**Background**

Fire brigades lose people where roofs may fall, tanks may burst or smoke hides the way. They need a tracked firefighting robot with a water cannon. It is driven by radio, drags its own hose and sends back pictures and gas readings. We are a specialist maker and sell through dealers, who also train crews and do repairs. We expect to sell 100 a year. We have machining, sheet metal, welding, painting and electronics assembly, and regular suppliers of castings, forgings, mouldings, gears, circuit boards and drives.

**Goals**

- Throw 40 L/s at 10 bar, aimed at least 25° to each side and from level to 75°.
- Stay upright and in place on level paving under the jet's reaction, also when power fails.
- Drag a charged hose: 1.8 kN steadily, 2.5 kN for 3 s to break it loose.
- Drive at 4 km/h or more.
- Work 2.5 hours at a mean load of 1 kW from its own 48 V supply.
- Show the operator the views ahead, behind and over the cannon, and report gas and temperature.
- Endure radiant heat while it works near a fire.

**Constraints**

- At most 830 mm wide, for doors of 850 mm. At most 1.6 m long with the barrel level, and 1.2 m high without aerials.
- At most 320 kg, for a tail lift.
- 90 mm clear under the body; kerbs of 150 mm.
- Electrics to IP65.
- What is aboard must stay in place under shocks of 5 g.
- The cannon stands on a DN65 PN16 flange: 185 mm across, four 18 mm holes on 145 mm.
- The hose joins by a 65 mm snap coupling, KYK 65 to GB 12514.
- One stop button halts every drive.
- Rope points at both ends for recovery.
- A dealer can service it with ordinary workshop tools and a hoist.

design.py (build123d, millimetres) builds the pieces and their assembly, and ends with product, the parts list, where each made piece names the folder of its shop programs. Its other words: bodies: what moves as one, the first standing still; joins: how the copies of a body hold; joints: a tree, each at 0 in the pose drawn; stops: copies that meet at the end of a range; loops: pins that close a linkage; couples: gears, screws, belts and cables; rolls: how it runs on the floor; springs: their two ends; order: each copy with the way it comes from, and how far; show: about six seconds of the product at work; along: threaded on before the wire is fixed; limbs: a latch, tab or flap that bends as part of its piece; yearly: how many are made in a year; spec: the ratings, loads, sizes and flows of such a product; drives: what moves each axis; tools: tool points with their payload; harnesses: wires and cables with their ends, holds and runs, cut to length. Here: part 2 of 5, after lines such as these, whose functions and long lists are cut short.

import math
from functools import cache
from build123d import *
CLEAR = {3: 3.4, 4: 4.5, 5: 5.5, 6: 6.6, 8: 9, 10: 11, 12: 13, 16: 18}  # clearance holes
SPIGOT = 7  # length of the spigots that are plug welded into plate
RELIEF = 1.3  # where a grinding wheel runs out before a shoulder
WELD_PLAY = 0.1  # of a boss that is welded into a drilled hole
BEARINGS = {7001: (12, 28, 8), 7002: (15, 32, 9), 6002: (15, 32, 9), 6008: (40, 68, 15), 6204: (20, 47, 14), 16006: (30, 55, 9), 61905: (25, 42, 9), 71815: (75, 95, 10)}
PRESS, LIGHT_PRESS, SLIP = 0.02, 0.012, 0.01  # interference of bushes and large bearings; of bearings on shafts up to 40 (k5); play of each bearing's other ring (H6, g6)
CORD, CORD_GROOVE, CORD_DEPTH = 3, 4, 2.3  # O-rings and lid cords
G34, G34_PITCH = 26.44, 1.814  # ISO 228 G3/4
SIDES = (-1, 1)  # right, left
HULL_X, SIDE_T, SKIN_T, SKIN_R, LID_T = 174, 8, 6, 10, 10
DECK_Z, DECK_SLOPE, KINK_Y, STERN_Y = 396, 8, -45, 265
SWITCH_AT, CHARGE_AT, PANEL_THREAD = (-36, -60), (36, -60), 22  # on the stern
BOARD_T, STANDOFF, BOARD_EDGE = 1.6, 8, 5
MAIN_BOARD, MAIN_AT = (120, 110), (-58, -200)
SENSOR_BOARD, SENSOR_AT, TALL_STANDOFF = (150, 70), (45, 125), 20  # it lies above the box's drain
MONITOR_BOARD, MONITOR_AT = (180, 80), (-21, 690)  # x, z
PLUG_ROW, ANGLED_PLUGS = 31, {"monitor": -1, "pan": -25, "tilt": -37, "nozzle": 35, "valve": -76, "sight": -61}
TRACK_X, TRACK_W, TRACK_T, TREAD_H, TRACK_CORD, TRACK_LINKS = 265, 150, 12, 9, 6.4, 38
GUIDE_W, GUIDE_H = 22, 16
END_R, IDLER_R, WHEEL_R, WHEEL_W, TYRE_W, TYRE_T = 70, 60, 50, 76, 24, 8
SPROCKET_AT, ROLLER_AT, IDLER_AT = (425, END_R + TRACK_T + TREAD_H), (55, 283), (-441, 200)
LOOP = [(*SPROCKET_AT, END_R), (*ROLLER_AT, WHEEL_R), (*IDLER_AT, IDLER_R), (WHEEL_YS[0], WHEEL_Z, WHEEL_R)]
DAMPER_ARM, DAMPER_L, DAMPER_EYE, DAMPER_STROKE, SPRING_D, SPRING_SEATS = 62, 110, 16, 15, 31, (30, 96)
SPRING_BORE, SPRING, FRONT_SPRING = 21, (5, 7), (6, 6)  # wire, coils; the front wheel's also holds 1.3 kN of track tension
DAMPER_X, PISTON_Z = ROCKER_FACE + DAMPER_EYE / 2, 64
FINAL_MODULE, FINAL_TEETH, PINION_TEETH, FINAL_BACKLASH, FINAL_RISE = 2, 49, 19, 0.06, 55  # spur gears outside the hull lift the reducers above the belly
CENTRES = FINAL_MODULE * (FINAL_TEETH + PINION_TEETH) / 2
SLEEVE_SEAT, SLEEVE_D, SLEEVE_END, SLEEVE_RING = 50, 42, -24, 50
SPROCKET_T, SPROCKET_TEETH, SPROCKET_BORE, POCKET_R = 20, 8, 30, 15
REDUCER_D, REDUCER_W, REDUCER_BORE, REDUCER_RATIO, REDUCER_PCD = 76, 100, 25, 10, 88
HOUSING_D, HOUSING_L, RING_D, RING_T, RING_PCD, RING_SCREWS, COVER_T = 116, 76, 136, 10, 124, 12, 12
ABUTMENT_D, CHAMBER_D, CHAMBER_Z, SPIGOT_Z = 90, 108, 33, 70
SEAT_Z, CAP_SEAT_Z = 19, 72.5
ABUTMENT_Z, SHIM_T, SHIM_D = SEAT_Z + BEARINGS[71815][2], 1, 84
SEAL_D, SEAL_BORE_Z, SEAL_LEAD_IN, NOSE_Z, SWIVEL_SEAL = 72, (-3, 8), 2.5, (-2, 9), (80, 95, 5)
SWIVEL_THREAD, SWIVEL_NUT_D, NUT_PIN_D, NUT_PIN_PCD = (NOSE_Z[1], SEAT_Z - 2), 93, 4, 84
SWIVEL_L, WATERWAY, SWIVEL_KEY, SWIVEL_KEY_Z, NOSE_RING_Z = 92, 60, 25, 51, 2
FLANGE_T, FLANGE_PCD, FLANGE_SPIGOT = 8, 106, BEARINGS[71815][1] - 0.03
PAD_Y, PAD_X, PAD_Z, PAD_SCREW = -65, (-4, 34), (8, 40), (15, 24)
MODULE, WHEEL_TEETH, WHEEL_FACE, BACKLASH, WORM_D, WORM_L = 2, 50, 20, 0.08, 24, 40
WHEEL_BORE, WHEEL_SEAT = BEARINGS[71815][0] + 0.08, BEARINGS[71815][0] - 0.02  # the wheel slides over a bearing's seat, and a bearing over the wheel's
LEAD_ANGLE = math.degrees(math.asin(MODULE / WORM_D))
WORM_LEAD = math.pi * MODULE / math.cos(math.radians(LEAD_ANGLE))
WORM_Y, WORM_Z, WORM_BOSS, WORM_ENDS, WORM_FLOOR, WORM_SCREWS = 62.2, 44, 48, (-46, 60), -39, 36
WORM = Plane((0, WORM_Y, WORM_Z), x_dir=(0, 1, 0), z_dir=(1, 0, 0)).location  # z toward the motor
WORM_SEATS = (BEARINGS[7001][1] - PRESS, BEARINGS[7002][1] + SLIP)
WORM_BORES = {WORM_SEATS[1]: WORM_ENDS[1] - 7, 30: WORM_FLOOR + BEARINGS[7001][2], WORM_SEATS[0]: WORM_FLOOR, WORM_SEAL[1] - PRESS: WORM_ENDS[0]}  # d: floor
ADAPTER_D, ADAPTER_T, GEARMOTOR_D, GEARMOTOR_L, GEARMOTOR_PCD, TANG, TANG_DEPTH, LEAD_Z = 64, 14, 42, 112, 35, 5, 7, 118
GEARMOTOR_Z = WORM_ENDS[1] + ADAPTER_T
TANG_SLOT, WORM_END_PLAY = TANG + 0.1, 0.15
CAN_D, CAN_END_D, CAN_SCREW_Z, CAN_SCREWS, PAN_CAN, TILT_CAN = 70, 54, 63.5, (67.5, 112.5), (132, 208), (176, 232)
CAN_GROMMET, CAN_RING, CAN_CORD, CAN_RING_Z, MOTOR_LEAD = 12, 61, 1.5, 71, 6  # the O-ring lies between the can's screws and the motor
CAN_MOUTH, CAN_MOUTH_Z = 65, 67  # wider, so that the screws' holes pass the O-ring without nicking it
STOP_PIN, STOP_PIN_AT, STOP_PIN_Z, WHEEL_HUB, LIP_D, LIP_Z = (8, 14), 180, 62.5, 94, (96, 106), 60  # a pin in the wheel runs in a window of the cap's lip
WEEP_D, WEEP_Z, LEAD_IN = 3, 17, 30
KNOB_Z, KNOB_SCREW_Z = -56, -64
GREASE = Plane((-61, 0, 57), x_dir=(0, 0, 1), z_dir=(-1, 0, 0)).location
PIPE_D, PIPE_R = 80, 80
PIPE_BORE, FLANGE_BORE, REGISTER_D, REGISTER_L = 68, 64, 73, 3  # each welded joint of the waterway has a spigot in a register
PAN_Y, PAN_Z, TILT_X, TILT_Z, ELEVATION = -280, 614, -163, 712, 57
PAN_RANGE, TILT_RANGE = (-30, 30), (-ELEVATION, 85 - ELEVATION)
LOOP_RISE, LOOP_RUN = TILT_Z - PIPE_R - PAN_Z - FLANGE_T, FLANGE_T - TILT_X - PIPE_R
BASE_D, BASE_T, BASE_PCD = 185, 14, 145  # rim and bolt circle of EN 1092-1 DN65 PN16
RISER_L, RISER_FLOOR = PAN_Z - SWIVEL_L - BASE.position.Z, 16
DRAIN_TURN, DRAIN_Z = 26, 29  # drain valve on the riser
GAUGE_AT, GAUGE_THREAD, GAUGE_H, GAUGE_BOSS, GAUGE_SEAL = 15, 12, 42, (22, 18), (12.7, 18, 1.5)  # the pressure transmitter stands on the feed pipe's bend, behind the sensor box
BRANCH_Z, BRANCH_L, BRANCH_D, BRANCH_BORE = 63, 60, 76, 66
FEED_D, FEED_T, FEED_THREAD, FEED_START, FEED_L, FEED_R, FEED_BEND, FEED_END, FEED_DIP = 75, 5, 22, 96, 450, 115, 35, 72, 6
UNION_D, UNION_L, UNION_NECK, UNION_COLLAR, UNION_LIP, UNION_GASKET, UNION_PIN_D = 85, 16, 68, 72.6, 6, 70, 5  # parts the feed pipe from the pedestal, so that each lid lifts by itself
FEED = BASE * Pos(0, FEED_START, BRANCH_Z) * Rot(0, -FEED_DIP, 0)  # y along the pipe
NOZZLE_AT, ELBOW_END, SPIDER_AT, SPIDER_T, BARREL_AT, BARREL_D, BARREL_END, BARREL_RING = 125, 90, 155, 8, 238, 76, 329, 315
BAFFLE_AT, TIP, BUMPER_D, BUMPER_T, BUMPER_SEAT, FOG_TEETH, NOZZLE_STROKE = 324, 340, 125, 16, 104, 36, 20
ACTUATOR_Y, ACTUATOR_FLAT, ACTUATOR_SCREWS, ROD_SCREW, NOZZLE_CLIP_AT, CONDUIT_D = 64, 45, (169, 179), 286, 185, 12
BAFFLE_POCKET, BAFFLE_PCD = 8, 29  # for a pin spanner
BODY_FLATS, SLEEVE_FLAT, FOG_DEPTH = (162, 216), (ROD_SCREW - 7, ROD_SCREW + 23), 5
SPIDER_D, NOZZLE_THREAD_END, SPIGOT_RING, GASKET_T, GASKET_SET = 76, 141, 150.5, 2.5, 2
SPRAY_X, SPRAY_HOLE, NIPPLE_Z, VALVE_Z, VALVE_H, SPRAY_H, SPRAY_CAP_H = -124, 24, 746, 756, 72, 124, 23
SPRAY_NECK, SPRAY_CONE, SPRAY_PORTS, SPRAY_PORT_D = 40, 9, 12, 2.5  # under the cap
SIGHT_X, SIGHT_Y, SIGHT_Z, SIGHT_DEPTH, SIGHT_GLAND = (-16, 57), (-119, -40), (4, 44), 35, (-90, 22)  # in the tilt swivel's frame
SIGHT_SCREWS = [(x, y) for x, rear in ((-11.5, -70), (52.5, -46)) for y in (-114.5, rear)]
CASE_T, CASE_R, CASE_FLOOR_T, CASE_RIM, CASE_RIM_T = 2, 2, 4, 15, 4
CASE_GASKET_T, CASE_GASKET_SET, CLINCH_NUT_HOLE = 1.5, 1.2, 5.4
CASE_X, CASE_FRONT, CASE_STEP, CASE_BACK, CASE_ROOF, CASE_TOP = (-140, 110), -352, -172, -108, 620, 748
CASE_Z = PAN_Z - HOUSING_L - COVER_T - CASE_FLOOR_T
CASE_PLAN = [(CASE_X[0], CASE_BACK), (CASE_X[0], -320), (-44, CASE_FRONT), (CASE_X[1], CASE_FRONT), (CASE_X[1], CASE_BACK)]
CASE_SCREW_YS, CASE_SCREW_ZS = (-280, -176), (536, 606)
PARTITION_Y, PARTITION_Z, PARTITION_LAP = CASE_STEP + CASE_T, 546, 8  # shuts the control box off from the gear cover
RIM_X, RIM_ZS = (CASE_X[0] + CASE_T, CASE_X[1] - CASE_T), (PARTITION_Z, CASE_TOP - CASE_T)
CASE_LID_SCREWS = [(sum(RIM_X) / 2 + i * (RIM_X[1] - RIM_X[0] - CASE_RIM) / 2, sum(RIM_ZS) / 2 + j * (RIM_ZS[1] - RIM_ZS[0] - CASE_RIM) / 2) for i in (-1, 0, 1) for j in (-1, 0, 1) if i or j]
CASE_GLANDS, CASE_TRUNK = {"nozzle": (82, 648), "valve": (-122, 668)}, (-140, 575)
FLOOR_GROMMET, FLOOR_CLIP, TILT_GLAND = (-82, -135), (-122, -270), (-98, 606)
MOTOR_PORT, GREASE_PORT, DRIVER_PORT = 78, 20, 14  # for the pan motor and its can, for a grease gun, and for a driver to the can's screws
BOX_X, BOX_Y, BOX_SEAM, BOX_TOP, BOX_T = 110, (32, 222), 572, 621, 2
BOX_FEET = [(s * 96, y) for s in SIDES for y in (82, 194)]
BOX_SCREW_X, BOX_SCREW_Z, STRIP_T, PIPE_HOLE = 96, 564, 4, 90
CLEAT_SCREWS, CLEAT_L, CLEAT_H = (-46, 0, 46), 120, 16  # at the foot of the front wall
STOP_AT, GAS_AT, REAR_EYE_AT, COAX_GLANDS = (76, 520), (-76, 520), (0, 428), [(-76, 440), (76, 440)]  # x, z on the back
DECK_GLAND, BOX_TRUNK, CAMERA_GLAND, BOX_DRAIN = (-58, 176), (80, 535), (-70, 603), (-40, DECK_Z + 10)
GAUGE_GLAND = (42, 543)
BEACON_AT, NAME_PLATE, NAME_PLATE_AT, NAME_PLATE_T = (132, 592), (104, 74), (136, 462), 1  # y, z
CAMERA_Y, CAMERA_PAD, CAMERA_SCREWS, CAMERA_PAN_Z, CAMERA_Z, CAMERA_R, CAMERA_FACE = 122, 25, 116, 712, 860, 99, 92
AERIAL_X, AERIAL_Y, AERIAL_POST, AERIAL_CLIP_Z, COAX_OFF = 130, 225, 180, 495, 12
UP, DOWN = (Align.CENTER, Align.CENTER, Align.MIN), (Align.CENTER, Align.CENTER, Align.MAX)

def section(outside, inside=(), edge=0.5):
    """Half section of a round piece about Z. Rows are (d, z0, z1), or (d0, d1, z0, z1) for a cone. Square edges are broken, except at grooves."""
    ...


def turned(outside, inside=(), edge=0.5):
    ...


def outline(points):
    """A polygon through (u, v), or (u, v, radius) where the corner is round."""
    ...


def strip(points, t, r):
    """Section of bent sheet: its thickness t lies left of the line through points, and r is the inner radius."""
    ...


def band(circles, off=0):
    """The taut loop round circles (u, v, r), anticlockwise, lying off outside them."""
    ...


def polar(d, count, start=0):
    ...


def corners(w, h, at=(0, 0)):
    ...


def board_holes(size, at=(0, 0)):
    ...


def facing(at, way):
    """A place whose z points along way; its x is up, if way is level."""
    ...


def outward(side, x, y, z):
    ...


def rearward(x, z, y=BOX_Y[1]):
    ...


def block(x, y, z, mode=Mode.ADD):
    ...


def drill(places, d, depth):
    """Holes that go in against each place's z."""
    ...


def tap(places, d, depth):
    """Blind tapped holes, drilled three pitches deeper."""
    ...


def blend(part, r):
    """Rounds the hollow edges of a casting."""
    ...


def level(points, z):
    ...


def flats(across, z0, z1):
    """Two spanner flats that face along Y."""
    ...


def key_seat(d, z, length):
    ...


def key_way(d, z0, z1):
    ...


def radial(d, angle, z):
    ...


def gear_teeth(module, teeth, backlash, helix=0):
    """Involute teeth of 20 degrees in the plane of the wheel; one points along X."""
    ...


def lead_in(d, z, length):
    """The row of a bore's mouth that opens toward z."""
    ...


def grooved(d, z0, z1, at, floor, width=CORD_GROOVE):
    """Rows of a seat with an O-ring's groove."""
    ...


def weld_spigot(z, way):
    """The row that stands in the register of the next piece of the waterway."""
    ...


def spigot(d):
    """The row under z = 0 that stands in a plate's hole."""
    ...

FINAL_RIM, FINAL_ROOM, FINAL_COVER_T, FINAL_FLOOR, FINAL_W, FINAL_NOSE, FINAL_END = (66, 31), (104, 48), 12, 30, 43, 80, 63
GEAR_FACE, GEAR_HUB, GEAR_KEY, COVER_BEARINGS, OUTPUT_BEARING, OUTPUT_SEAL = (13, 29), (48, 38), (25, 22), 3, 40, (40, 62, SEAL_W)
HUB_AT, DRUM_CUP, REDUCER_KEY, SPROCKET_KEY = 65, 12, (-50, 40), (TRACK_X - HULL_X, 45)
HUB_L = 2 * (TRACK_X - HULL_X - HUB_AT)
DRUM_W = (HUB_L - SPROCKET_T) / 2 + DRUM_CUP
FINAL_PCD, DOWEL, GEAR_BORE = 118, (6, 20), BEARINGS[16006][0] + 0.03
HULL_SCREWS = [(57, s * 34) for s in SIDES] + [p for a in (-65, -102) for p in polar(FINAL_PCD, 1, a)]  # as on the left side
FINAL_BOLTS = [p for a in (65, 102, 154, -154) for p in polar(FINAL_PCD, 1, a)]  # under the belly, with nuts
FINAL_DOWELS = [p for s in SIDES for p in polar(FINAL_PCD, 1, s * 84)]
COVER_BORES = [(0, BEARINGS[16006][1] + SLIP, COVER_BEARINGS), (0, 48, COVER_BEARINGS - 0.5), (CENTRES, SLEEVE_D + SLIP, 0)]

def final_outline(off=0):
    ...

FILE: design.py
def make_final_cover():
    with BuildPart() as cover:
        extrude(final_outline(), amount=FINAL_COVER_T, dir=(0, 0, 1))
        for x, d, floor in COVER_BORES:
            drill([Pos(x, 0, FINAL_COVER_T)], d, FINAL_COVER_T - floor)
        drill(level(HULL_SCREWS + FINAL_BOLTS, FINAL_COVER_T), CLEAR[8], FINAL_COVER_T)
        drill(level(FINAL_DOWELS, FINAL_COVER_T), DOWEL[0] + PRESS, FINAL_COVER_T)
        with BuildSketch(), Locations((CENTRES, 0)):
            Circle((SLEEVE_RING + CORD + CORD_GROOVE) / 2)
            Circle((SLEEVE_RING + CORD - CORD_GROOVE) / 2, mode=Mode.SUBTRACT)
        extrude(amount=CORD_DEPTH, mode=Mode.SUBTRACT)
    return cover.part


def make_output_sleeve():
    return turned([(SLEEVE_D - 0.1, SLEEVE_END, -SIDE_T / 2), (SLEEVE_SEAT - 0.05, -SIDE_T / 2, 0), (SLEEVE_D + 2 * PRESS, 0, COVER_BEARINGS)], [(REDUCER_BORE + 0.2, SLEEVE_END, COVER_BEARINGS - 1), (36, COVER_BEARINGS - 1, COVER_BEARINGS)])


def pinion_blank(rim):
    (near, _, _), (far, _, width), (low, high) = BEARINGS[61905], BEARINGS[6002], GEAR_FACE
    return section([(REDUCER_BORE - 0.02, -74, COVER_BEARINGS - 1), (near + LIGHT_PRESS, COVER_BEARINGS - 1, FINAL_COVER_T), (near + 4, FINAL_COVER_T, low), (rim, low, high), (far + 4, high, FINAL_FLOOR), (far + LIGHT_PRESS, FINAL_FLOOR, FINAL_FLOOR + width)])


def spur_teeth(teeth):
    extrude(Plane.XY.offset(GEAR_FACE[0]) * gear_teeth(FINAL_MODULE, teeth, FINAL_BACKLASH), amount=GEAR_FACE[1] - GEAR_FACE[0], dir=(0, 0, 1))


def make_final_pinion():
    with BuildPart() as pinion:
        spur_teeth(PINION_TEETH)
        revolve(pinion_blank(32), Axis.Z)
        key_seat(REDUCER_BORE, *REDUCER_KEY)
    return pinion.part


def gear_blank(rim, bore=GEAR_BORE):
    (hub, end), (low, high) = GEAR_HUB, GEAR_FACE
    return section([(36, FINAL_COVER_T, low), (rim, low, high), (hub, high, end)], [(bore, FINAL_COVER_T, end)])


def make_final_gear():
    with BuildPart() as gear:
        spur_teeth(FINAL_TEETH)
        drill([Pos(0, 0, GEAR_FACE[1])], 60, GEAR_FACE[1])
        revolve(gear_blank(80), Axis.Z)
        key_way(BEARINGS[16006][0], FINAL_COVER_T, GEAR_HUB[1])
    return gear.part


def make_drive_shaft():
    inner, outer, end = BEARINGS[16006][0], BEARINGS[6008][0], HUB_AT + HUB_L - 1
    with BuildPart() as shaft:
        revolve(section([(inner + LIGHT_PRESS, COVER_BEARINGS, GEAR_HUB[1]), (outer + 7, GEAR_HUB[1], OUTPUT_BEARING), (outer + LIGHT_PRESS, OUTPUT_BEARING, HUB_AT), (SPROCKET_BORE - 0.02, HUB_AT, end)]), Axis.Z)
        key_seat(inner, *GEAR_KEY)
        key_seat(SPROCKET_BORE, *SPROCKET_KEY)
        tap([Pos(0, 0, end)], 10, 24)
    return shaft.part


def make_sprocket(stock=0):  # its pockets take the track's inner lugs
    """With stock: as cut from the plate."""
    with BuildPart() as sprocket:
        with BuildSketch() as teeth:
            Circle(END_R)
            with PolarLocations(END_R - 3, SPROCKET_TEETH):
                Circle(POCKET_R, mode=Mode.SUBTRACT)
            fillet(teeth.vertices(), 4)
        extrude(amount=SPROCKET_T)
        drill([Pos(0, 0, SPROCKET_T)], SPROCKET_BORE - 2 * stock, SPROCKET_T)
        if not stock:
            key_way(SPROCKET_BORE, 0, SPROCKET_T)
    return sprocket.part


def make_drum():  # carries the track beside the sprocket
    with BuildPart() as drum:
        revolve(section([(2 * END_R, 0, DRUM_W - 4), (70, DRUM_W - 4, DRUM_W)], [(120, 0, DRUM_CUP), (SPROCKET_BORE, DRUM_CUP, DRUM_W)], 1), Axis.Z)
        key_way(SPROCKET_BORE, 0, DRUM_W)
    return drum.part


def make_end_washer():
    return turned([(45, 0, SKIN_T)], [(CLEAR[10], 0, SKIN_T)], 0)


# Monitor


def riser_bore(top):
    step = RISER_L - REGISTER_L
    return outline([(0, RISER_FLOOR), (PIPE_BORE / 2, RISER_FLOOR, 6), (PIPE_BORE / 2, step), (REGISTER_D / 2, step), (REGISTER_D / 2, top), (0, top)])


DRAIN = Rot(-DECK_SLOPE, 0, 0) * radial(PIPE_D, DRAIN_TURN, DRAIN_Z)
GAUGE = Pos(-FEED_R, FEED_L) * Rot(0, 0, GAUGE_AT) * Pos(FEED_R, 0, FEED_D / 2 - FEED_T + GAUGE_BOSS[1])  # the face of its boss


def make_pedestal(stock=0):
    """With stock: as cast."""
    riser = Plane.XY.rotated((-DECK_SLOPE, 0, 0))
    branch = Plane((0, 0, BRANCH_Z), x_dir=(0, 0, 1), z_dir=(0, 1, 0))
    mouth = BRANCH_Z * math.tan(math.radians(DECK_SLOPE))
    with BuildPart() as pedestal:
        with BuildSketch(riser):
            Circle(PIPE_D / 2)
        extrude(amount=RISER_L)
        for turn in (0, 180, 270):
            rib = Plane(riser.location * Rot(0, 0, turn) * Rot(90, 0, 0))
            extrude(rib * outline([(36, -12), (76, -12), (76, 12), (39, 118), (36, 118)]), amount=4, both=True)
        split(bisect_by=Plane.XY.offset(1))
        with Locations((0, 0, -stock)):
            Cylinder(BASE_D / 2, BASE_T + stock, align=UP)
        blend(pedestal.part, 3)
        with BuildSketch(branch.offset(mouth)):
            Circle(BRANCH_D / 2)
        extrude(amount=BRANCH_L - mouth)
        revolve(Plane(riser.location * Rot(90, 0, 0)) * riser_bore(RISER_L), Axis(riser.origin, riser.z_dir), mode=Mode.SUBTRACT)
        if not stock:
            drill([branch.offset(BRANCH_L).location], BRANCH_BORE, BRANCH_L - mouth)
            drill(level(polar(BASE_PCD, 4, 45), BASE_T), CLEAR[16], BASE_T)
            drill([DRAIN], 12, 10)
    return pedestal.part


def make_feed_socket():  # z = 0 is the feed pipe's end, which stops on the collar's rim when it has squeezed the gasket
    root = BRANCH_L - FEED_START
    return turned([(BRANCH_BORE - WELD_PLAY, root - SPIGOT, root), (UNION_NECK, root, -UNION_LIP), (UNION_COLLAR, -UNION_LIP, 0)], [(WATERWAY, root - SPIGOT, -GASKET_SET), (UNION_GASKET, -GASKET_SET, 0)], 0.2)


def make_feed_nut():  # the union's nut goes on the socket before that is welded in; undone, it slides clear of the pipe
    with BuildPart() as piece:
        revolve(section([(UNION_D, -2 * UNION_LIP, UNION_L)], [(UNION_NECK + 0.4, -2 * UNION_LIP, -UNION_LIP), (UNION_COLLAR + 0.3, -UNION_LIP, -4), (FEED_D + 0.6, -4, 0), (FEED_D, 0, UNION_L)], 0.2), Axis.Z)
        drill([radial(UNION_D, a, -UNION_LIP - 1) for a in range(30, 360, 60)], UNION_PIN_D, 2.5)  # for a pin spanner
    return piece.part


def make_transmitter_boss():  # a port to DIN 3852, faced for a bonded seal
    return turned([(GAUGE_BOSS[0] - WELD_PLAY, -GAUGE_BOSS[1], 0)], [(GAUGE_THREAD, -GAUGE_BOSS[1], 0)], 0)


def make_feed_gasket():
    return turned([(UNION_GASKET - 0.4, 0, GASKET_T)], [(WATERWAY, 0, GASKET_T)], 0)


def pipe(path, d, wall):
    with BuildPart() as tube:
        with BuildSketch(Plane(path @ 0, z_dir=path % 0)):
            Circle(d / 2)
            Circle(d / 2 - wall, mode=Mode.SUBTRACT)
        sweep(path=path)
    return tube.part


def make_feed_pipe():
    with BuildLine() as path:
        run = Line((0, 0), (0, FEED_L))
        bend = JernArc(run @ 1, run % 1, FEED_R, FEED_BEND)
        Line(bend @ 1, bend @ 1 + (bend % 1) * FEED_END)
    tube = pipe(path.wire(), FEED_D, FEED_T)
    with BuildPart() as feed:
        add(tube)
        drill([GAUGE * Rot(0, 0, 45)], GAUGE_BOSS[0], GAUGE_BOSS[1] + FEED_T)
    return feed.part


def mouth_of(path, end):
    """The place at a path's start (0) or end (1); its z points out."""
    return Plane(path @ end, z_dir=(path % end) * SIDES[end]).location


def elbow(path, *registers):
    """A cast bend of the waterway, with registers in these ends."""
    tube = pipe(path, PIPE_D, (PIPE_D - PIPE_BORE) / 2)
    with BuildPart() as bend:
        add(tube)
        drill([mouth_of(path, end) for end in registers], REGISTER_D, REGISTER_L)
    return bend.part


def return_path():
    with BuildLine() as path:
        CenterArc((0, -PIPE_R), PIPE_R, 90, 180)
    return path.wire()


def riser_path():
    top = LOOP_RISE + PIPE_R
    with BuildLine() as path:
        Line((0, 0, 0), (0, 0, LOOP_RISE))
        TangentArc((0, 0, LOOP_RISE), (-PIPE_R, 0, top), tangent=(0, 0, 1))
        Line((-PIPE_R, 0, top), (-PIPE_R - LOOP_RUN, 0, top))
    return path.wire()


def outlet_path():
    with BuildLine() as path:
        TangentArc((-PIPE_R, 0, 0), (0, 0, PIPE_R), tangent=(1, 0, 0))
        Line((0, 0, PIPE_R), (0, 0, ELBOW_END))
    return path.wire()


def make_return_bend():
    return elbow(return_path(), 0, 1)


def make_riser_elbow():
    bend, end, tip = elbow(riser_path(), 0), mouth_of(riser_path(), 1), turned([weld_spigot(0, 1)], [(PIPE_BORE, *weld_spigot(0, 1)[1:])], 0)
    with BuildPart() as riser:
        add([bend, end * tip])
        drill([Pos(SPRAY_X, 0, LOOP_RISE + PIPE_R + PIPE_D / 2) * Rot(0, 0, 45)], SPRAY_HOLE, PIPE_D / 4)
    return riser.part


def make_outlet_elbow():
    return elbow(outlet_path(), 0, 1)


def make_nozzle_spigot():  # tacked to the elbow with the nozzle screwed home and its actuator on top
    foot = weld_spigot(ELBOW_END, -1)
    return turned([foot, (PIPE_D, ELBOW_END, NOZZLE_THREAD_END), *grooved(SPIDER_D - 0.1, NOZZLE_THREAD_END, SPIDER_AT, SPIGOT_RING, SPIDER_D - 2 * CORD_DEPTH)],
                  [(PIPE_BORE, foot[1], 110), (PIPE_BORE, FLANGE_BORE, 110, NOZZLE_AT), (FLANGE_BORE, NOZZLE_AT, SPIDER_AT)])


def flange_blank(stock=0):
    foot, (floor, end) = weld_spigot(-FLANGE_T, -1), SEAL_BORE_Z
    mouth = lead_in(SEAL_D - 2 * stock, end, SEAL_LEAD_IN + stock / math.tan(math.radians(LEAD_IN)))
    return section([foot, (HOUSING_D, -FLANGE_T, 0), (FLANGE_SPIGOT - 0.6, 0, RELIEF), (FLANGE_SPIGOT + 2 * stock, RELIEF, end - 1 - stock), (FLANGE_SPIGOT + 2 * stock, FLANGE_SPIGOT - 2, end - 1 - stock, end)],
                   [(PIPE_BORE, FLANGE_BORE, foot[1], floor), (mouth[0], floor, mouth[2]), mouth])


def make_pipe_flange():  # the sleeve's O-ring turns in its stainless bore, so that no water reaches the aluminium housing; it is set with jointing compound
    with BuildPart() as flange:
        revolve(flange_blank(), Axis.Z)
        drill(level(polar(FLANGE_PCD, RING_SCREWS, 15), 0), CLEAR[5], FLANGE_T)
    return flange.part


HOUSING_LEAD_IN = lead_in(BEARINGS[71815][1] + SLIP, 0, 1)


def make_swivel_housing(stock=0):
    """With stock: as cast."""
    near, far = WORM_ENDS
    with BuildPart() as housing:
        revolve(section([(HOUSING_D, -stock, HOUSING_L - RING_T), (RING_D, HOUSING_L - RING_T, HOUSING_L + stock)], edge=0), Axis.Z)
        with BuildSketch(Plane(WORM).offset(near)):
            RectangleRounded(WORM_BOSS, WORM_BOSS, 5)
        extrude(amount=far + stock - near)
        block(PAD_X, (PAD_Y, 0), PAD_Z)
        with Locations(GREASE):
            Cylinder(7, 6, align=DOWN)
        blend(housing.part, 0.9)
        seat, chamber = (BEARINGS[71815][1] + SLIP - 2 * stock, -stock, ABUTMENT_Z - stock), (CHAMBER_D - 1, CHAMBER_Z, HOUSING_L + stock)
        core = section([seat, (ABUTMENT_D, seat[2], CHAMBER_Z), chamber], edge=0)
        revolve(core.fillet_2d(2, [core.vertices().sort_by_distance((chamber[0] / 2, 0, CHAMBER_Z))[0]]), Axis.Z, mode=Mode.SUBTRACT)
        if not stock:
            drill([Pos(0, 0, HOUSING_L)], CHAMBER_D, HOUSING_L - SPIGOT_Z + 1)
            revolve(Rot(180, 0, 0) * section([HOUSING_LEAD_IN], edge=0), Axis.Z, mode=Mode.SUBTRACT)
            drill([GREASE], 6, 9)
            drill([radial(HOUSING_D, 0, WEEP_Z)], WEEP_D, 15)  # lets out what passes the seal
            for d, floor in WORM_BORES.items():
                drill([WORM * Pos(0, 0, far)], d, far - floor)
            tap([WORM * p for p in level(corners(WORM_SCREWS, WORM_SCREWS), far)], 4, 9)
            tap(level(polar(RING_PCD, RING_SCREWS), HOUSING_L), 5, RING_T + 1.5)
            tap([p * Rot(180, 0, 0) for p in level(polar(FLANGE_PCD, RING_SCREWS, 15), 0)], 5, 10)
            tap([facing((PAD_SCREW[0], PAD_Y, PAD_SCREW[1]), (0, -1, 0))], 6, 12)
    return housing.part


CAP_TURNS = (0, 180)  # the cap has a window for pan and one for tilt, and is turned to bring its own to the pin
STOP_WINDOWS = [sorted(STOP_PIN_AT - turn - angle for angle in ends) for turn, ends in zip(CAP_TURNS, (PAN_RANGE, TILT_RANGE))]


def make_swivel_cap():
    seat, end = BEARINGS[71815][1] + SLIP, HOUSING_L + COVER_T
    with BuildPart() as cap:
        revolve(section([(LIP_D[1], LIP_Z, SPIGOT_Z), (CHAMBER_D - 0.06, SPIGOT_Z, HOUSING_L), (RING_D, HOUSING_L, end)],
                        [(LIP_D[0], LIP_Z, SPIGOT_Z), (ABUTMENT_D, SPIGOT_Z, CAP_SEAT_Z), (seat, CAP_SEAT_Z, end - 1), lead_in(seat, end, 1)]), Axis.Z)
        with BuildSketch(Plane.XY.offset(LIP_Z)):
            for first, last in STOP_WINDOWS:
                Polygon((0, 0), *[p for a in (first, (first + last) / 2, last) for p in polar(RING_D, 1, a)], align=None)
                for a in (first, last):
                    Rectangle(RING_D / 2, STOP_PIN[0], a, (Align.MIN, Align.CENTER))
        extrude(amount=SPIGOT_Z - LIP_Z, mode=Mode.SUBTRACT)
        drill(level(polar(RING_PCD, RING_SCREWS), end), CLEAR[5], COVER_T)
    return cap.part


def make_swivel_sleeve():  # its seats are ground once it is welded on
    d, _, width = BEARINGS[71815]
    shoulder, tip = CAP_SEAT_Z + width, weld_spigot(SWIVEL_L, 1)
    with BuildPart() as sleeve:
        revolve(section([*grooved(SEAL_D - 0.2, *NOSE_Z, NOSE_RING_Z, SEAL_D - 5.1), (d, *SWIVEL_THREAD), (d - 2.3, SWIVEL_THREAD[1], SEAT_Z + 0.5), (d + PRESS, SEAT_Z + 0.5, ABUTMENT_Z), (WHEEL_SEAT, ABUTMENT_Z, CAP_SEAT_Z),
                         (d + PRESS, CAP_SEAT_Z, shoulder - RELIEF), (d - 0.6, shoulder - RELIEF, shoulder), (PIPE_D, shoulder, SWIVEL_L), tip], [(WATERWAY, NOSE_Z[0], shoulder), (WATERWAY, PIPE_BORE, shoulder, tip[2])]), Axis.Z)
        key_seat(d, SWIVEL_KEY_Z, SWIVEL_KEY)
    return sleeve.part


def make_swivel_shim():  # ground 0.02 under the gap that is measured for it, which preloads the bearings with about 1 kN
    return turned([(SHIM_D, 0, SHIM_T)], [(BEARINGS[71815][0] + 0.4, 0, SHIM_T)], 0)


def make_swivel_nut():  # clamps both inner rings, the shim and the wheel, and takes the water's 4.1 kN; tightened by a pin spanner, with thread locker
    d, (low, high) = BEARINGS[71815][0], SWIVEL_THREAD
    with BuildPart() as piece:
        revolve(section([(SWIVEL_NUT_D, low, high), (SHIM_D, high, SEAT_Z)], [(d, low, high), (d + 0.6, high, SEAT_Z)]), Axis.Z)
        drill([p * Rot(180, 0, 0) for p in level(polar(NUT_PIN_PCD, 4, 45), low)], NUT_PIN_D, 5)
    return piece.part


def wheel_blank(rim):
    foot, low, high = ABUTMENT_Z + SHIM_T, WORM_Z - WHEEL_FACE / 2, WORM_Z + WHEEL_FACE / 2
    return section([(SHIM_D, foot, low), (rim, low, high), (WHEEL_HUB, high, SPIGOT_Z - 1), (SHIM_D, SPIGOT_Z - 1, CAP_SEAT_Z)], [(WHEEL_BORE, foot, CAP_SEAT_Z)], 0)


def make_worm_wheel():
    # hobbed straight across, without a throat, and run in on its hardened worm until each flank bears along 6 mm
    twist = math.degrees(2 * WHEEL_FACE * math.sin(math.radians(LEAD_ANGLE)) / (MODULE * WHEEL_TEETH))
    low, d = WORM_Z - WHEEL_FACE / 2, BEARINGS[71815][0]
    with BuildPart() as wheel:
        add(Solid.extrude_linear_with_rotation(Pos(0, 0, low) * Rot(0, 0, -twist / 2) * gear_teeth(MODULE, WHEEL_TEETH, BACKLASH, LEAD_ANGLE), (0, 0, low), (0, 0, WHEEL_FACE), twist))
        revolve(wheel_blank(90), Axis.Z)
        drill([Pos(0, 0, CAP_SEAT_Z)], WHEEL_BORE, CAP_SEAT_Z - ABUTMENT_Z)
        key_way(d, ABUTMENT_Z, CAP_SEAT_Z)
        drill([radial(WHEEL_HUB, STOP_PIN_AT, STOP_PIN_Z)], STOP_PIN[0] - PRESS, STOP_PIN[1])
    return wheel.part


def worm_blank():
    root, low, high = WORM_D - 2.5 * MODULE - 0.4, WORM_FLOOR + BEARINGS[7001][2], WORM_ENDS[1] - 7
    return section([(12 - SLIP, -74, low), (16, low, low + 2), (root, low + 2, -WORM_L / 2), (WORM_D + 2 * MODULE, -WORM_L / 2, WORM_L / 2), (root, WORM_L / 2, high), (15 + LIGHT_PRESS, high, GEARMOTOR_Z - 4)])


def make_worm():
    width = lambda r: WORM_LEAD / 4 + (r - WORM_D / 2) * math.tan(math.radians(20))
    root, top = WORM_D / 2 - 1.25 * MODULE, WORM_D / 2 + MODULE + 0.5
    gap = Plane.XZ * outline([(root, -width(root)), (top, -width(top)), (top, width(top)), (root, width(root))])
    turn = Solid.sweep(gap.face(), Wire([Edge.make_helix(WORM_LEAD, WORM_LEAD, WORM_D / 2)]), is_frenet=True)
    with BuildPart() as worm:
        revolve(worm_blank().rotate(Axis.Z, 90), Axis.Z)
        for k in range(-4, 4):
            add(Pos(0, 0, k * WORM_LEAD) * turn, mode=Mode.SUBTRACT, clean=False)
        block((-10, 10), (-TANG_SLOT / 2, TANG_SLOT / 2), (GEARMOTOR_Z - 4 - TANG_DEPTH, GEARMOTOR_Z), Mode.SUBTRACT)  # takes the motor's tang
        block((5, 10), (-10, 10), (KNOB_SCREW_Z - 4, KNOB_SCREW_Z + 4), Mode.SUBTRACT)  # for the knob's set screw
    return worm.part


def make_motor_adapter():  # set on the housing with flange sealant
    low, shoulder = WORM_ENDS[1], WORM_BORES[WORM_SEATS[1]] + BEARINGS[7002][2] + WORM_END_PLAY
    with BuildPart() as adapter:
        revolve(section([(CAN_MOUTH - 0.1, low, CAN_MOUTH_Z), *grooved(ADAPTER_D - 0.1, CAN_MOUTH_Z, GEARMOTOR_Z, CAN_RING_Z, ADAPTER_D - 2.3, 2)],
                        [(BEARINGS[7002][1] + 0.1, low, shoulder), (25.1, shoulder, GEARMOTOR_Z)]), Axis.Z)
        for places in (level(corners(WORM_SCREWS, WORM_SCREWS), GEARMOTOR_Z), [p * Rot(180, 0, 0) for p in level(polar(GEARMOTOR_PCD, 4), low)]):
            drill(places, CLEAR[4], ADAPTER_T)
            drill(places, 8, 7)
        tap([radial(CAN_MOUTH, a, CAN_SCREW_Z) for a in CAN_SCREWS], 3, 6.5)
    return adapter.part


def motor_can(step, end):
    low = WORM_ENDS[1]
    with BuildPart() as can:
        revolve(section([(CAN_D, low, step), (CAN_END_D, step, end)],
                        [(CAN_MOUTH, low, CAN_MOUTH_Z), (CAN_MOUTH, ADAPTER_D, CAN_MOUTH_Z, CAN_MOUTH_Z + 1.5), (ADAPTER_D, CAN_MOUTH_Z + 1.5, step - 4), (48, step - 4, end - 5)], 1), Axis.Z)
        drill([radial(CAN_D, a, CAN_SCREW_Z) for a in CAN_SCREWS], CLEAR[3], 5)
        drill([radial(CAN_D, 0, LEAD_Z)], CAN_GROMMET, 5)  # for the motor's lead
    return can.part


def make_pan_can():
    return motor_can(*PAN_CAN)


def make_tilt_can():
    return motor_can(*TILT_CAN)


KNOB_FLUTES, FLUTE_D = polar(52, 6, 30), 16


def make_knob():
    with BuildPart() as knob:
        revolve(section([(25, 0, 18), (45, 18, 29)], [(12.1, 0, 20)], 1), Axis.Z)
        drill(level(KNOB_FLUTES, 29), FLUTE_D, 11)
        drill([radial(25, 0, KNOB_Z - KNOB_SCREW_Z)], 5, 9)
    return knob.part


def make_spray_nipple():
    return turned([(23.8, 0, 6), (30, 6, 10), (23.8, 10, 13.15), (G34, 13.15, 24)], [(18, 0, 24)])


def make_spray_head():
    seat = SPRAY_H + SPRAY_CONE
    rows = [(G34, -14, -3.15), (23.8, -3.15, 0), (56, 0, 9), (60, 9, 12), (56, 12, 27), (62, 27, 31), (56, 31, 106), (56, SPRAY_NECK, 106, 117), (SPRAY_NECK, 117, seat), (27.7, seat, seat + 2.5), (30, seat + 2.5, seat + 9)]
    with BuildPart() as head:
        revolve(section(rows, [(18, -14, seat + 9)]), Axis.Z)
        drill([radial(SPRAY_NECK, 360 * (k + 0.5) / SPRAY_PORTS, seat - 3) for k in range(SPRAY_PORTS)], SPRAY_PORT_D, 13)
    return head.part


def make_spray_cap():  # the head's jets, 1.8 L/s, strike its cone and leave as an umbrella that falls at 45 degrees round the robot
    mouth = SPRAY_NECK + 4
    with BuildPart() as cap:
        revolve(section([(72, 0, SPRAY_CAP_H)], [(mouth + 2 * SPRAY_CONE, mouth, 0, SPRAY_CONE), (30, SPRAY_CONE, 16), (30.6, 16, 20), (26, 20, 20.5)], 1), Axis.Z)
        drill([radial(72, a, 13) for a in range(0, 360, 45)], 4, 5)  # for a pin spanner
    return cap.part


def make_nozzle_body():  # it is tightened, with thread locker, until the spider is clamped between its shoulder and the spigot
    relief, seat = NOZZLE_THREAD_END + 4, SPIDER_AT + SPIDER_T
    with BuildPart() as body:
        revolve(section([(90, NOZZLE_AT, 162), (96, 162, BARREL_AT), *grooved(BARREL_D - 0.1, BARREL_AT, BARREL_END, BARREL_RING, BARREL_D - 5.3)],
                        [(PIPE_D, NOZZLE_AT, NOZZLE_THREAD_END), (PIPE_D + 0.6, NOZZLE_THREAD_END, relief), (PIPE_D - 1.08 * 2, SPIDER_D, relief, relief + 2.5), (SPIDER_D, relief + 2.5, seat), (66, seat, 225), (66, 50, 225, 245),
                         (50, 245, BARREL_END - 7), (50, 60, BARREL_END - 7, BARREL_END)]), Axis.Z)
        flats(2 * ACTUATOR_FLAT, *BODY_FLATS)
        tap([*[facing((0, ACTUATOR_FLAT, z), (0, 1, 0)) for z in ACTUATOR_SCREWS], facing((0, -ACTUATOR_FLAT, NOZZLE_CLIP_AT), (0, -1, 0))], 4, 7.5)
    return body.part


def make_pattern_sleeve():
    mouth = TIP - BUMPER_T
    with BuildPart() as sleeve:
        revolve(section([(105, BARREL_AT, 256), (96, 256, mouth - 3), (BUMPER_SEAT + 4, mouth - 3, mouth), (BUMPER_SEAT - 0.1, mouth, TIP)], [(BARREL_D, BARREL_AT, 331), (BARREL_D, 86, 331, 334), (86, 334, TIP)], 1), Axis.Z)
        block((-20, 20), (ACTUATOR_FLAT, 50), SLEEVE_FLAT, Mode.SUBTRACT)
        drill([facing((0, ACTUATOR_FLAT, ROD_SCREW), (0, 1, 0))], 4, 9)
        with Locations((0, 0, TIP)), PolarLocations(48, FOG_TEETH):
            Box(16, 3, FOG_DEPTH, align=DOWN, mode=Mode.SUBTRACT)
    return sleeve.part


def make_bumper():
    with BuildPart() as ring:
        revolve(Plane.XZ * outline([(BUMPER_SEAT / 2, 0), (BUMPER_D / 2, 0, 6), (BUMPER_D / 2, BUMPER_T, 6), (BUMPER_SEAT / 2, BUMPER_T)]), Axis.Z)
    return ring.part


def make_spider():  # holds the baffle's stem in the waterway
    with BuildPart() as spider:
        with BuildSketch() as shape:
            Circle(SPIDER_D / 2 - 0.15)
            Circle(31, mode=Mode.SUBTRACT)
            with PolarLocations(18, 3):
                Rectangle(34, 10)
            Circle(11)
            fillet(shape.vertices().filter_by(lambda v: math.hypot(v.X, v.Y) < 34), 2)
        extrude(amount=SPIDER_T)
        drill([Pos(0, 0, SPIDER_T)], CLEAR[8], SPIDER_T)
    return spider.part


STEM_L, BAFFLE_SEAT = BAFFLE_AT - SPIDER_AT - SPIDER_T, 5


def make_stem():
    with BuildPart() as stem:
        Cylinder(8, STEM_L, align=UP)
        tap([Pos(0, 0, STEM_L), Rot(180, 0, 0)], 8, 16)
    return stem.part


def make_baffle():  # a cone of 120 degrees; the gap round it, 1020 mm2, passes 40 L/s
    with BuildPart() as baffle:
        revolve(section([(20, 58, 0, 11), (58, 11, 15)], [(CLEAR[8], 0, BAFFLE_SEAT), (15, BAFFLE_SEAT, 13), (44, 13, 15)]), Axis.Z)
        drill(level(polar(BAFFLE_PCD, 4, 45), 13), BAFFLE_POCKET, 2.5)
    return baffle.part


def sight_outline():
    with BuildSketch() as shape:
        add(outline([(SIGHT_X[0], SIGHT_Y[0], 2), (SIGHT_X[1], SIGHT_Y[0], 2), (SIGHT_X[1], SIGHT_Y[1], 2), (SIGHT_X[0], SIGHT_Y[1])]))
        Circle(HOUSING_D / 2 + 0.6, mode=Mode.SUBTRACT)
    return shape.sketch


def sight_pocket():
    return outline([(-10, -113, 8), (51, -113, 8), (51, -71, 8), (-10, -71, 8)])


def make_sight_box():
    low, high = SIGHT_Z
    with BuildPart() as box:
        extrude(Plane.XY.offset(low) * sight_outline(), amount=high - low)
        saddle = outline([(PAD_X[0] - 6, PAD_Y, 5.5), (PAD_X[1] + 6, PAD_Y, 5.5), (PAD_X[1] + 6, 0), (PAD_X[0] - 6, 0)])
        extrude(Plane.XY.offset(low) * saddle, amount=high - low, mode=Mode.SUBTRACT)
        extrude(Plane.XY.offset(low) * sight_pocket(), amount=SIGHT_DEPTH, mode=Mode.SUBTRACT)
        eye = facing((PAD_SCREW[0], SIGHT_Y[0], PAD_SCREW[1]), (0, -1, 0))
        drill([eye, facing((SIGHT_X[1], *SIGHT_GLAND), (1, 0, 0))], 16, 8)
        drill([eye], CLEAR[6], PAD_Y - SIGHT_Y[0])
        tap([p * Rot(180, 0, 0) for p in level(SIGHT_SCREWS, low)], 3, 8)
    return box.part


def make_sight_cover():
    with BuildPart() as cover:
        extrude(sight_outline(), amount=CASE_T)
        drill(level(SIGHT_SCREWS, CASE_T), CLEAR[3], CASE_T)
    return cover.part


# Gear cover and control box
PAN_WORM = (PAN_Y + WORM_Y, PAN_Z - WORM_Z)  # y, z
GREASE_PLUG = outward(1, CASE_X[1], PAN_Y, PAN_Z - GREASE.position.Z)
DRIVER_PORTS = [(-CAN_SCREW_Z, PAN_WORM[0] + (PAN_WORM[1] - CASE_Z - CASE_FLOOR_T / 2) / math.tan(math.radians(a))) for a in CAN_SCREWS]
CHAMFER_WAY = (Vector(*CASE_PLAN[2]) - Vector(*CASE_PLAN[1])).normalized()
TILT_LEAD = facing(Vector(*CASE_PLAN[1], TILT_Z - LEAD_Z) + CHAMFER_WAY * ((TILT_X + WORM_Z - CASE_X[0]) / CHAMFER_WAY.X), (CHAMFER_WAY.Y, -CHAMFER_WAY.X, 0))

def make_case_floor():
    left, right = CASE_X[0] + CASE_T, CASE_X[1] - CASE_T
    with BuildPart() as floor:
        channel = strip([(left, CASE_Z + 21), (left, CASE_Z), (right, CASE_Z), (right, CASE_Z + 21)], CASE_FLOOR_T, 4)
        extrude(Plane.XZ.offset(4 - CASE_BACK) * channel, amount=200)
        extrude(Plane.XY.offset(CASE_Z) * outline([(left + 10, -300), (left + 10, -321), (-43, -349), (right - 10, -349), (right - 10, -300)]), amount=CASE_FLOOR_T)
        block((left, left + 10), (PAN_WORM[0] - 25, PAN_WORM[0] + 25), (CASE_Z, CASE_ROOF), Mode.SUBTRACT)  # passes the pan motor's can
        middle = Pos(0, PAN_Y, CASE_Z + CASE_FLOOR_T)
        drill([middle], 100, CASE_FLOOR_T)
        drill([middle * p for p in level(polar(RING_PCD, RING_SCREWS), 0)], CLEAR[5], CASE_FLOOR_T)
        drill(level([FLOOR_GROMMET], CASE_Z + CASE_FLOOR_T), 14, CASE_FLOOR_T)
        drill(level(DRIVER_PORTS, CASE_Z + CASE_FLOOR_T), DRIVER_PORT, CASE_FLOOR_T)
        drill([Pos(FLOOR_CLIP[0] + 16, FLOOR_CLIP[1], CASE_Z + CASE_FLOOR_T)], 4, CASE_FLOOR_T)
        drill([facing((x, y, CASE_SCREW_ZS[0]), (s, 0, 0)) for s, x in zip(SIDES, (left, right)) for y in CASE_SCREW_YS], 4, CASE_FLOOR_T)
    return floor.part


def make_case_wall():
    near = lambda y, z: facing((CASE_X[0], y, z), (-1, 0, 0))
    roof, step, top = CASE_ROOF - CASE_T, CASE_STEP + CASE_T, CASE_TOP - CASE_T
    with BuildPart() as wall:
        extrude(Plane.XY.offset(CASE_Z) * strip(CASE_PLAN, CASE_T, CASE_R), amount=top - CASE_Z)
        above = outline([(CASE_FRONT - 1, roof), (step, roof, CASE_R + CASE_T), (step, top, CASE_R), (step + 10, top), (step + 10, CASE_TOP), (CASE_FRONT - 1, CASE_TOP)])
        extrude(Plane.YZ * above, amount=200, both=True, mode=Mode.SUBTRACT)
        drill([near(*PAN_WORM)], MOTOR_PORT, CASE_T)
        drill([GREASE_PLUG], GREASE_PORT, CASE_T)
        drill([near(y, CASE_SCREW_ZS[1]) for y in CASE_SCREW_YS], CLINCH_NUT_HOLE, CASE_T)
        drill([facing((x, y, CASE_SCREW_ZS[0]), (s, 0, 0)) for s, x in zip(SIDES, CASE_X) for y in CASE_SCREW_YS], CLEAR[4], CASE_T)
        drill([facing((CASE_X[1], *CASE_TRUNK), (1, 0, 0))], 16.3, CASE_T)
        drill([TILT_LEAD], 14, CASE_T)
    return wall.part


def make_case_roof():
    front = lambda points: [facing((x, CASE_STEP, z), (0, -1, 0)) for x, z in points]
    with BuildPart() as roof:
        extrude(Plane.YZ.offset(CASE_X[0]) * strip([(CASE_BACK, CASE_TOP), (CASE_STEP, CASE_TOP), (CASE_STEP, CASE_ROOF), (CASE_FRONT, CASE_ROOF)], CASE_T, CASE_R), amount=CASE_X[1] - CASE_X[0])
        extrude(Plane.XY.offset(CASE_Z) * outline([(*p, CASE_R + CASE_T) for p in CASE_PLAN]), amount=CASE_TOP, mode=Mode.INTERSECT)
        drill([Pos(0, PAN_Y, CASE_ROOF)], HOUSING_D + 2, CASE_T)
        drill(front(board_holes(MONITOR_BOARD, MONITOR_AT)), CLEAR[3], CASE_T)
        for gland_at, d in zip(CASE_GLANDS.values(), (16.3, 12.3)):
            drill(front([gland_at]), d, CASE_T)
    return roof.part


PARTITION_GLANDS = [rearward(-LEAD_Z, PAN_WORM[1], PARTITION_Y + CASE_T), rearward(*TILT_GLAND, PARTITION_Y + CASE_T), Pos(*FLOOR_GROMMET, PARTITION_Z + CASE_T)]  # pan, tilt, aiming camera


def make_case_partition():
    with BuildPart() as partition:
        extrude(Plane.YZ.offset(RIM_X[0]) * strip([(PARTITION_Y, CASE_ROOF + PARTITION_LAP), (PARTITION_Y, PARTITION_Z), (CASE_BACK - CASE_RIM_T, PARTITION_Z)], CASE_T, CASE_R), amount=RIM_X[1] - RIM_X[0], dir=(1, 0, 0))
        drill(PARTITION_GLANDS, 12.3, CASE_T)
    return partition.part


def case_frame(t, hole):
    with BuildPart() as frame:
        with BuildSketch(), Locations((sum(RIM_X) / 2, sum(RIM_ZS) / 2)):
            Rectangle(RIM_X[1] - RIM_X[0], RIM_ZS[1] - RIM_ZS[0])
            RectangleRounded(RIM_X[1] - RIM_X[0] - 2 * CASE_RIM, RIM_ZS[1] - RIM_ZS[0] - 2 * CASE_RIM, 4, mode=Mode.SUBTRACT)
        extrude(amount=t)
        drill(level(CASE_LID_SCREWS, t), hole, t)
    return frame.part


def make_case_rim():
    return case_frame(CASE_RIM_T, 4)


def make_case_lid():
    with BuildPart() as lid:
        extrude(outline([(CASE_X[0], CASE_Z, 4), (CASE_X[1], CASE_Z, 4), (CASE_X[1], CASE_TOP, 4), (CASE_X[0], CASE_TOP, 4)]), amount=CASE_T)
        drill(level(CASE_LID_SCREWS, CASE_T), CLEAR[4], CASE_T)
    return lid.part


def make_case_gasket():
    return case_frame(CASE_GASKET_T, CLEAR[4])


def make_motor_cover():
    (y0, y1), (z0, z1) = CASE_SCREW_YS, CASE_SCREW_ZS
    with BuildPart() as cover:
        extrude(outline([(y0 - 8, z0 - 10, 3), (y1 + 8, z0 - 10, 3), (y1 + 8, z1 + 10, 3), (y0 - 8, z1 + 10, 3)]), amount=CASE_T)
        drill(level([PAN_WORM], CASE_T), CAN_END_D + 1, CASE_T)
        drill([Pos(y, z, CASE_T) for y in CASE_SCREW_YS for z in CASE_SCREW_ZS], CLEAR[4], CASE_T)
    return cover.part


# Sensor box


def feed_z(y):
    """Height of the feed pipe's middle."""
    return FEED.position.Z + (y - FEED.position.Y) * math.tan(math.radians(DECK_SLOPE))


CLEAT_HOLES = [facing((x, BOX_Y[0], DECK_Z + CLEAT_H / 2), (0, -1, 0)) for x in CLEAT_SCREWS]


def box_half(side):
    """An end of the box, bent round into one side and its foot."""
    end, other = BOX_Y[::-side]
    free, heel = other + side * BOX_T, end - side * 36
    extrude(Plane.XY.offset(DECK_Z) * strip([(side * BOX_X, free), (side * BOX_X, end), (-side * BOX_X, end)], BOX_T, BOX_T), amount=BOX_SEAM - DECK_Z)
    block((-BOX_X, BOX_X), sorted((heel, free)), (DECK_Z, DECK_Z + 6), Mode.SUBTRACT)
    foot = [(side * (BOX_X - 22), DECK_Z), (side * BOX_X, DECK_Z), (side * BOX_X, DECK_Z + 8)][::side]
    extrude(Plane.XZ.offset(-free) * strip(foot, BOX_T, BOX_T), amount=abs(heel - free) - BOX_T, dir=(0, side, 0))
    drill(level(BOX_FEET, DECK_Z + BOX_T), CLEAR[6], BOX_T)
    drill([facing((0, end, feed_z(end)), (0, side, 0))], PIPE_HOLE, BOX_T)
    drill([facing((s * BOX_SCREW_X, end, BOX_SCREW_Z), (0, side, 0)) for s in SIDES], CLEAR[4], BOX_T)


def make_box_wall():
    with BuildPart() as wall:
        box_half(-1)
        drill(CLEAT_HOLES, CLEAR[4], BOX_T)
    return wall.part


def make_box_back():
    with BuildPart() as back:
        box_half(1)
        drill([rearward(*STOP_AT), rearward(*GAS_AT)], PANEL_THREAD + 0.3, BOX_T)
        drill([rearward(*REAR_EYE_AT), outward(1, BOX_X, *BOX_TRUNK)], 16.3, BOX_T)
        drill([rearward(*p) for p in (*COAX_GLANDS, BOX_DRAIN, GAUGE_GLAND)], 12.3, BOX_T)
    return back.part


def make_box_cap():  # a channel whose ends the cheeks close, so that its roof has no bend reliefs
    front, back = BOX_Y
    with BuildPart() as cap:
        extrude(Plane.YZ * strip([(back, BOX_SEAM), (back, BOX_TOP), (front, BOX_TOP), (front, BOX_SEAM)], BOX_T, BOX_T), amount=BOX_X, both=True)
        drill(level(corners(CAMERA_SCREWS, CAMERA_SCREWS, (0, CAMERA_Y)), BOX_TOP), CLEAR[6], BOX_T)
        drill([rearward(*CAMERA_GLAND)], 16.3, BOX_T)
    return cap.part


def cheek_outline():
    front, back, top = BOX_Y[0] + BOX_T, BOX_Y[1] - BOX_T, BOX_TOP - BOX_T
    return outline([(front, BOX_SEAM), (back, BOX_SEAM), (back, top, BOX_T), (front, top, BOX_T)])


def make_left_cap_cheek():
    with BuildPart() as cheek:
        extrude(cheek_outline(), amount=BOX_T)
    return cheek.part


def make_right_cap_cheek():
    with BuildPart() as cheek:
        extrude(cheek_outline(), amount=BOX_T)
        drill(level([BEACON_AT], BOX_T), 16.3, BOX_T)
    return cheek.part


def make_box_cleat():  # takes the screws that hold the front wall on its bead
    with BuildPart() as cleat:
        Box(CLEAT_L, CLEAT_H, STRIP_T, align=UP)
        drill([Pos(x, 0, STRIP_T) for x in CLEAT_SCREWS], 4, STRIP_T)
    return cleat.part


def make_cap_strip():
    with BuildPart() as bar:
        block((6 - BOX_X, BOX_X - 6), (-7, 26), (0, STRIP_T))
        drill([Pos(s * BOX_SCREW_X, 0, STRIP_T) for s in SIDES], 4, STRIP_T)
    return bar.part


def make_name_plate():
    with BuildPart() as plate:
        with BuildSketch():
            RectangleRounded(*NAME_PLATE, 3)
        extrude(amount=NAME_PLATE_T)
    return plate.part


def make_camera_pad():
    return turned([(140, 0, CAMERA_PAD)], [(90, 0, CAMERA_PAD)], 0)


def make_aerial_post():
    with BuildPart() as post:
        revolve(section([spigot(12), (25, 0, 8), (25, 16, 8, 20), (16, 20, AERIAL_POST)]), Axis.Z)
        tap([Pos(0, 0, AERIAL_POST)], 8, 13)
    return post.part


def bare_board(size, pegs=()):
    with BuildPart() as board:
        with BuildSketch():
            Rectangle(*size)
        extrude(amount=BOARD_T)
        drill(level(board_holes(size), BOARD_T), 3.2, BOARD_T)
        for peg in pegs:
            drill([Pos(*peg, BOARD_T)], 3, BOARD_T)
    return board.part


def make_main_board():
    return bare_board(MAIN_BOARD)


def make_sensor_board():
    return bare_board(SENSOR_BOARD)


def make_monitor_board():
    return bare_board(MONITOR_BOARD, [(ANGLED_PLUGS[plug] + x, PLUG_ROW + 4.32) for plug, pegs in (("monitor", (2.16, 9.86)), ("pan", (3,)), ("valve", (0,))) for x in pegs])  # Micro-Fit 43045


# Bought units


def make_track():
    """Lies in XY; z is across it."""
    out, back, half = TRACK_T - TRACK_CORD, -TRACK_CORD, TRACK_W / 2
    with BuildPart() as link:  # x along the track, y into the loop
        extrude(outline([(-9, 3 - out), (-4, -out - TREAD_H), (4, -out - TREAD_H), (9, 3 - out)]), amount=half - 1, both=True)
        shoulders = outline([(0, -half), (-out - 2, -half), (-out - TREAD_H - 1, 22 - half), (-out - TREAD_H - 1, half - 22), (-out - 2, half), (0, half)])
        extrude(Plane.YZ * shoulders, amount=10, both=True, mode=Mode.INTERSECT)
        extrude(outline([(-17, 5 - out), (-13, -out - TREAD_H), (13, -out - TREAD_H), (17, 5 - out)]), amount=13, both=True)
        extrude(outline([(-13, -back - 3), (13, -back - 3), (5, GUIDE_H - back), (-5, GUIDE_H - back)]), amount=GUIDE_W / 2, both=True)
    cord = band(LOOP, TRACK_CORD)
    first = cord.param_at_point((SPROCKET_AT[0] + END_R + TRACK_CORD, SPROCKET_AT[1]))
    spots = [(first + k / TRACK_LINKS) % 1 for k in range(TRACK_LINKS)]
    with BuildPart() as track:
        extrude(Face(band(LOOP, TRACK_T)) - Face(band(LOOP)), amount=half, both=True)
        with Locations(*[Plane(cord @ u, x_dir=cord % u, z_dir=(0, 0, 1)) for u in spots]):
            add(link.part)
        split(bisect_by=Plane.XZ, keep=Keep.BOTTOM)  # the floor flattens the lug that meets it
    return track.part


def damper_eye(z):
    with Locations(facing((0, 0, z), (1, 0, 0))):
        Cylinder(10, DAMPER_EYE - 0.2)
    drill([facing((DAMPER_EYE, 0, z), (1, 0, 0))], 10.05, 2 * DAMPER_EYE)


def make_damper_tube():
    mouth, seat = SPRING_SEATS[0] + 5 + DAMPER_STROKE, SPRING_SEATS[1]
    with BuildPart() as tube:
        revolve(section([(20, mouth, seat), (SPRING_D, seat, seat + 2.5), (12, seat + 2.5, DAMPER_L - 6)], [(8.1, mouth, PISTON_Z), (16.1, PISTON_Z, seat - 2)]), Axis.Z)
        damper_eye(DAMPER_L)
    return tube.part


def damper_rod(stroke):
    """Its collar meets the tube's mouth at the end of the stroke."""
    seat = SPRING_SEATS[0]
    collar = seat + 5 + DAMPER_STROKE - stroke
    with BuildPart() as rod:
        revolve(section([(12, 6, seat - 2), (SPRING_D, seat - 2, seat), (20, seat, collar), (8, collar, PISTON_Z), (16, PISTON_Z, PISTON_Z + 8)]), Axis.Z)
        damper_eye(0)
    return rod.part


def coil_spring(wire, coils):  # comes on its damper
    length = SPRING_SEATS[1] - SPRING_SEATS[0] - wire
    with BuildPart() as spring:
        with BuildLine():
            path = Helix(length / coils, length, (SPRING_BORE + wire) / 2, center=(0, 0, wire / 2))
        with BuildSketch(Plane(path @ 0, z_dir=path % 0)):
            Circle(wire / 2)
        sweep(is_frenet=True)
    return spring.part
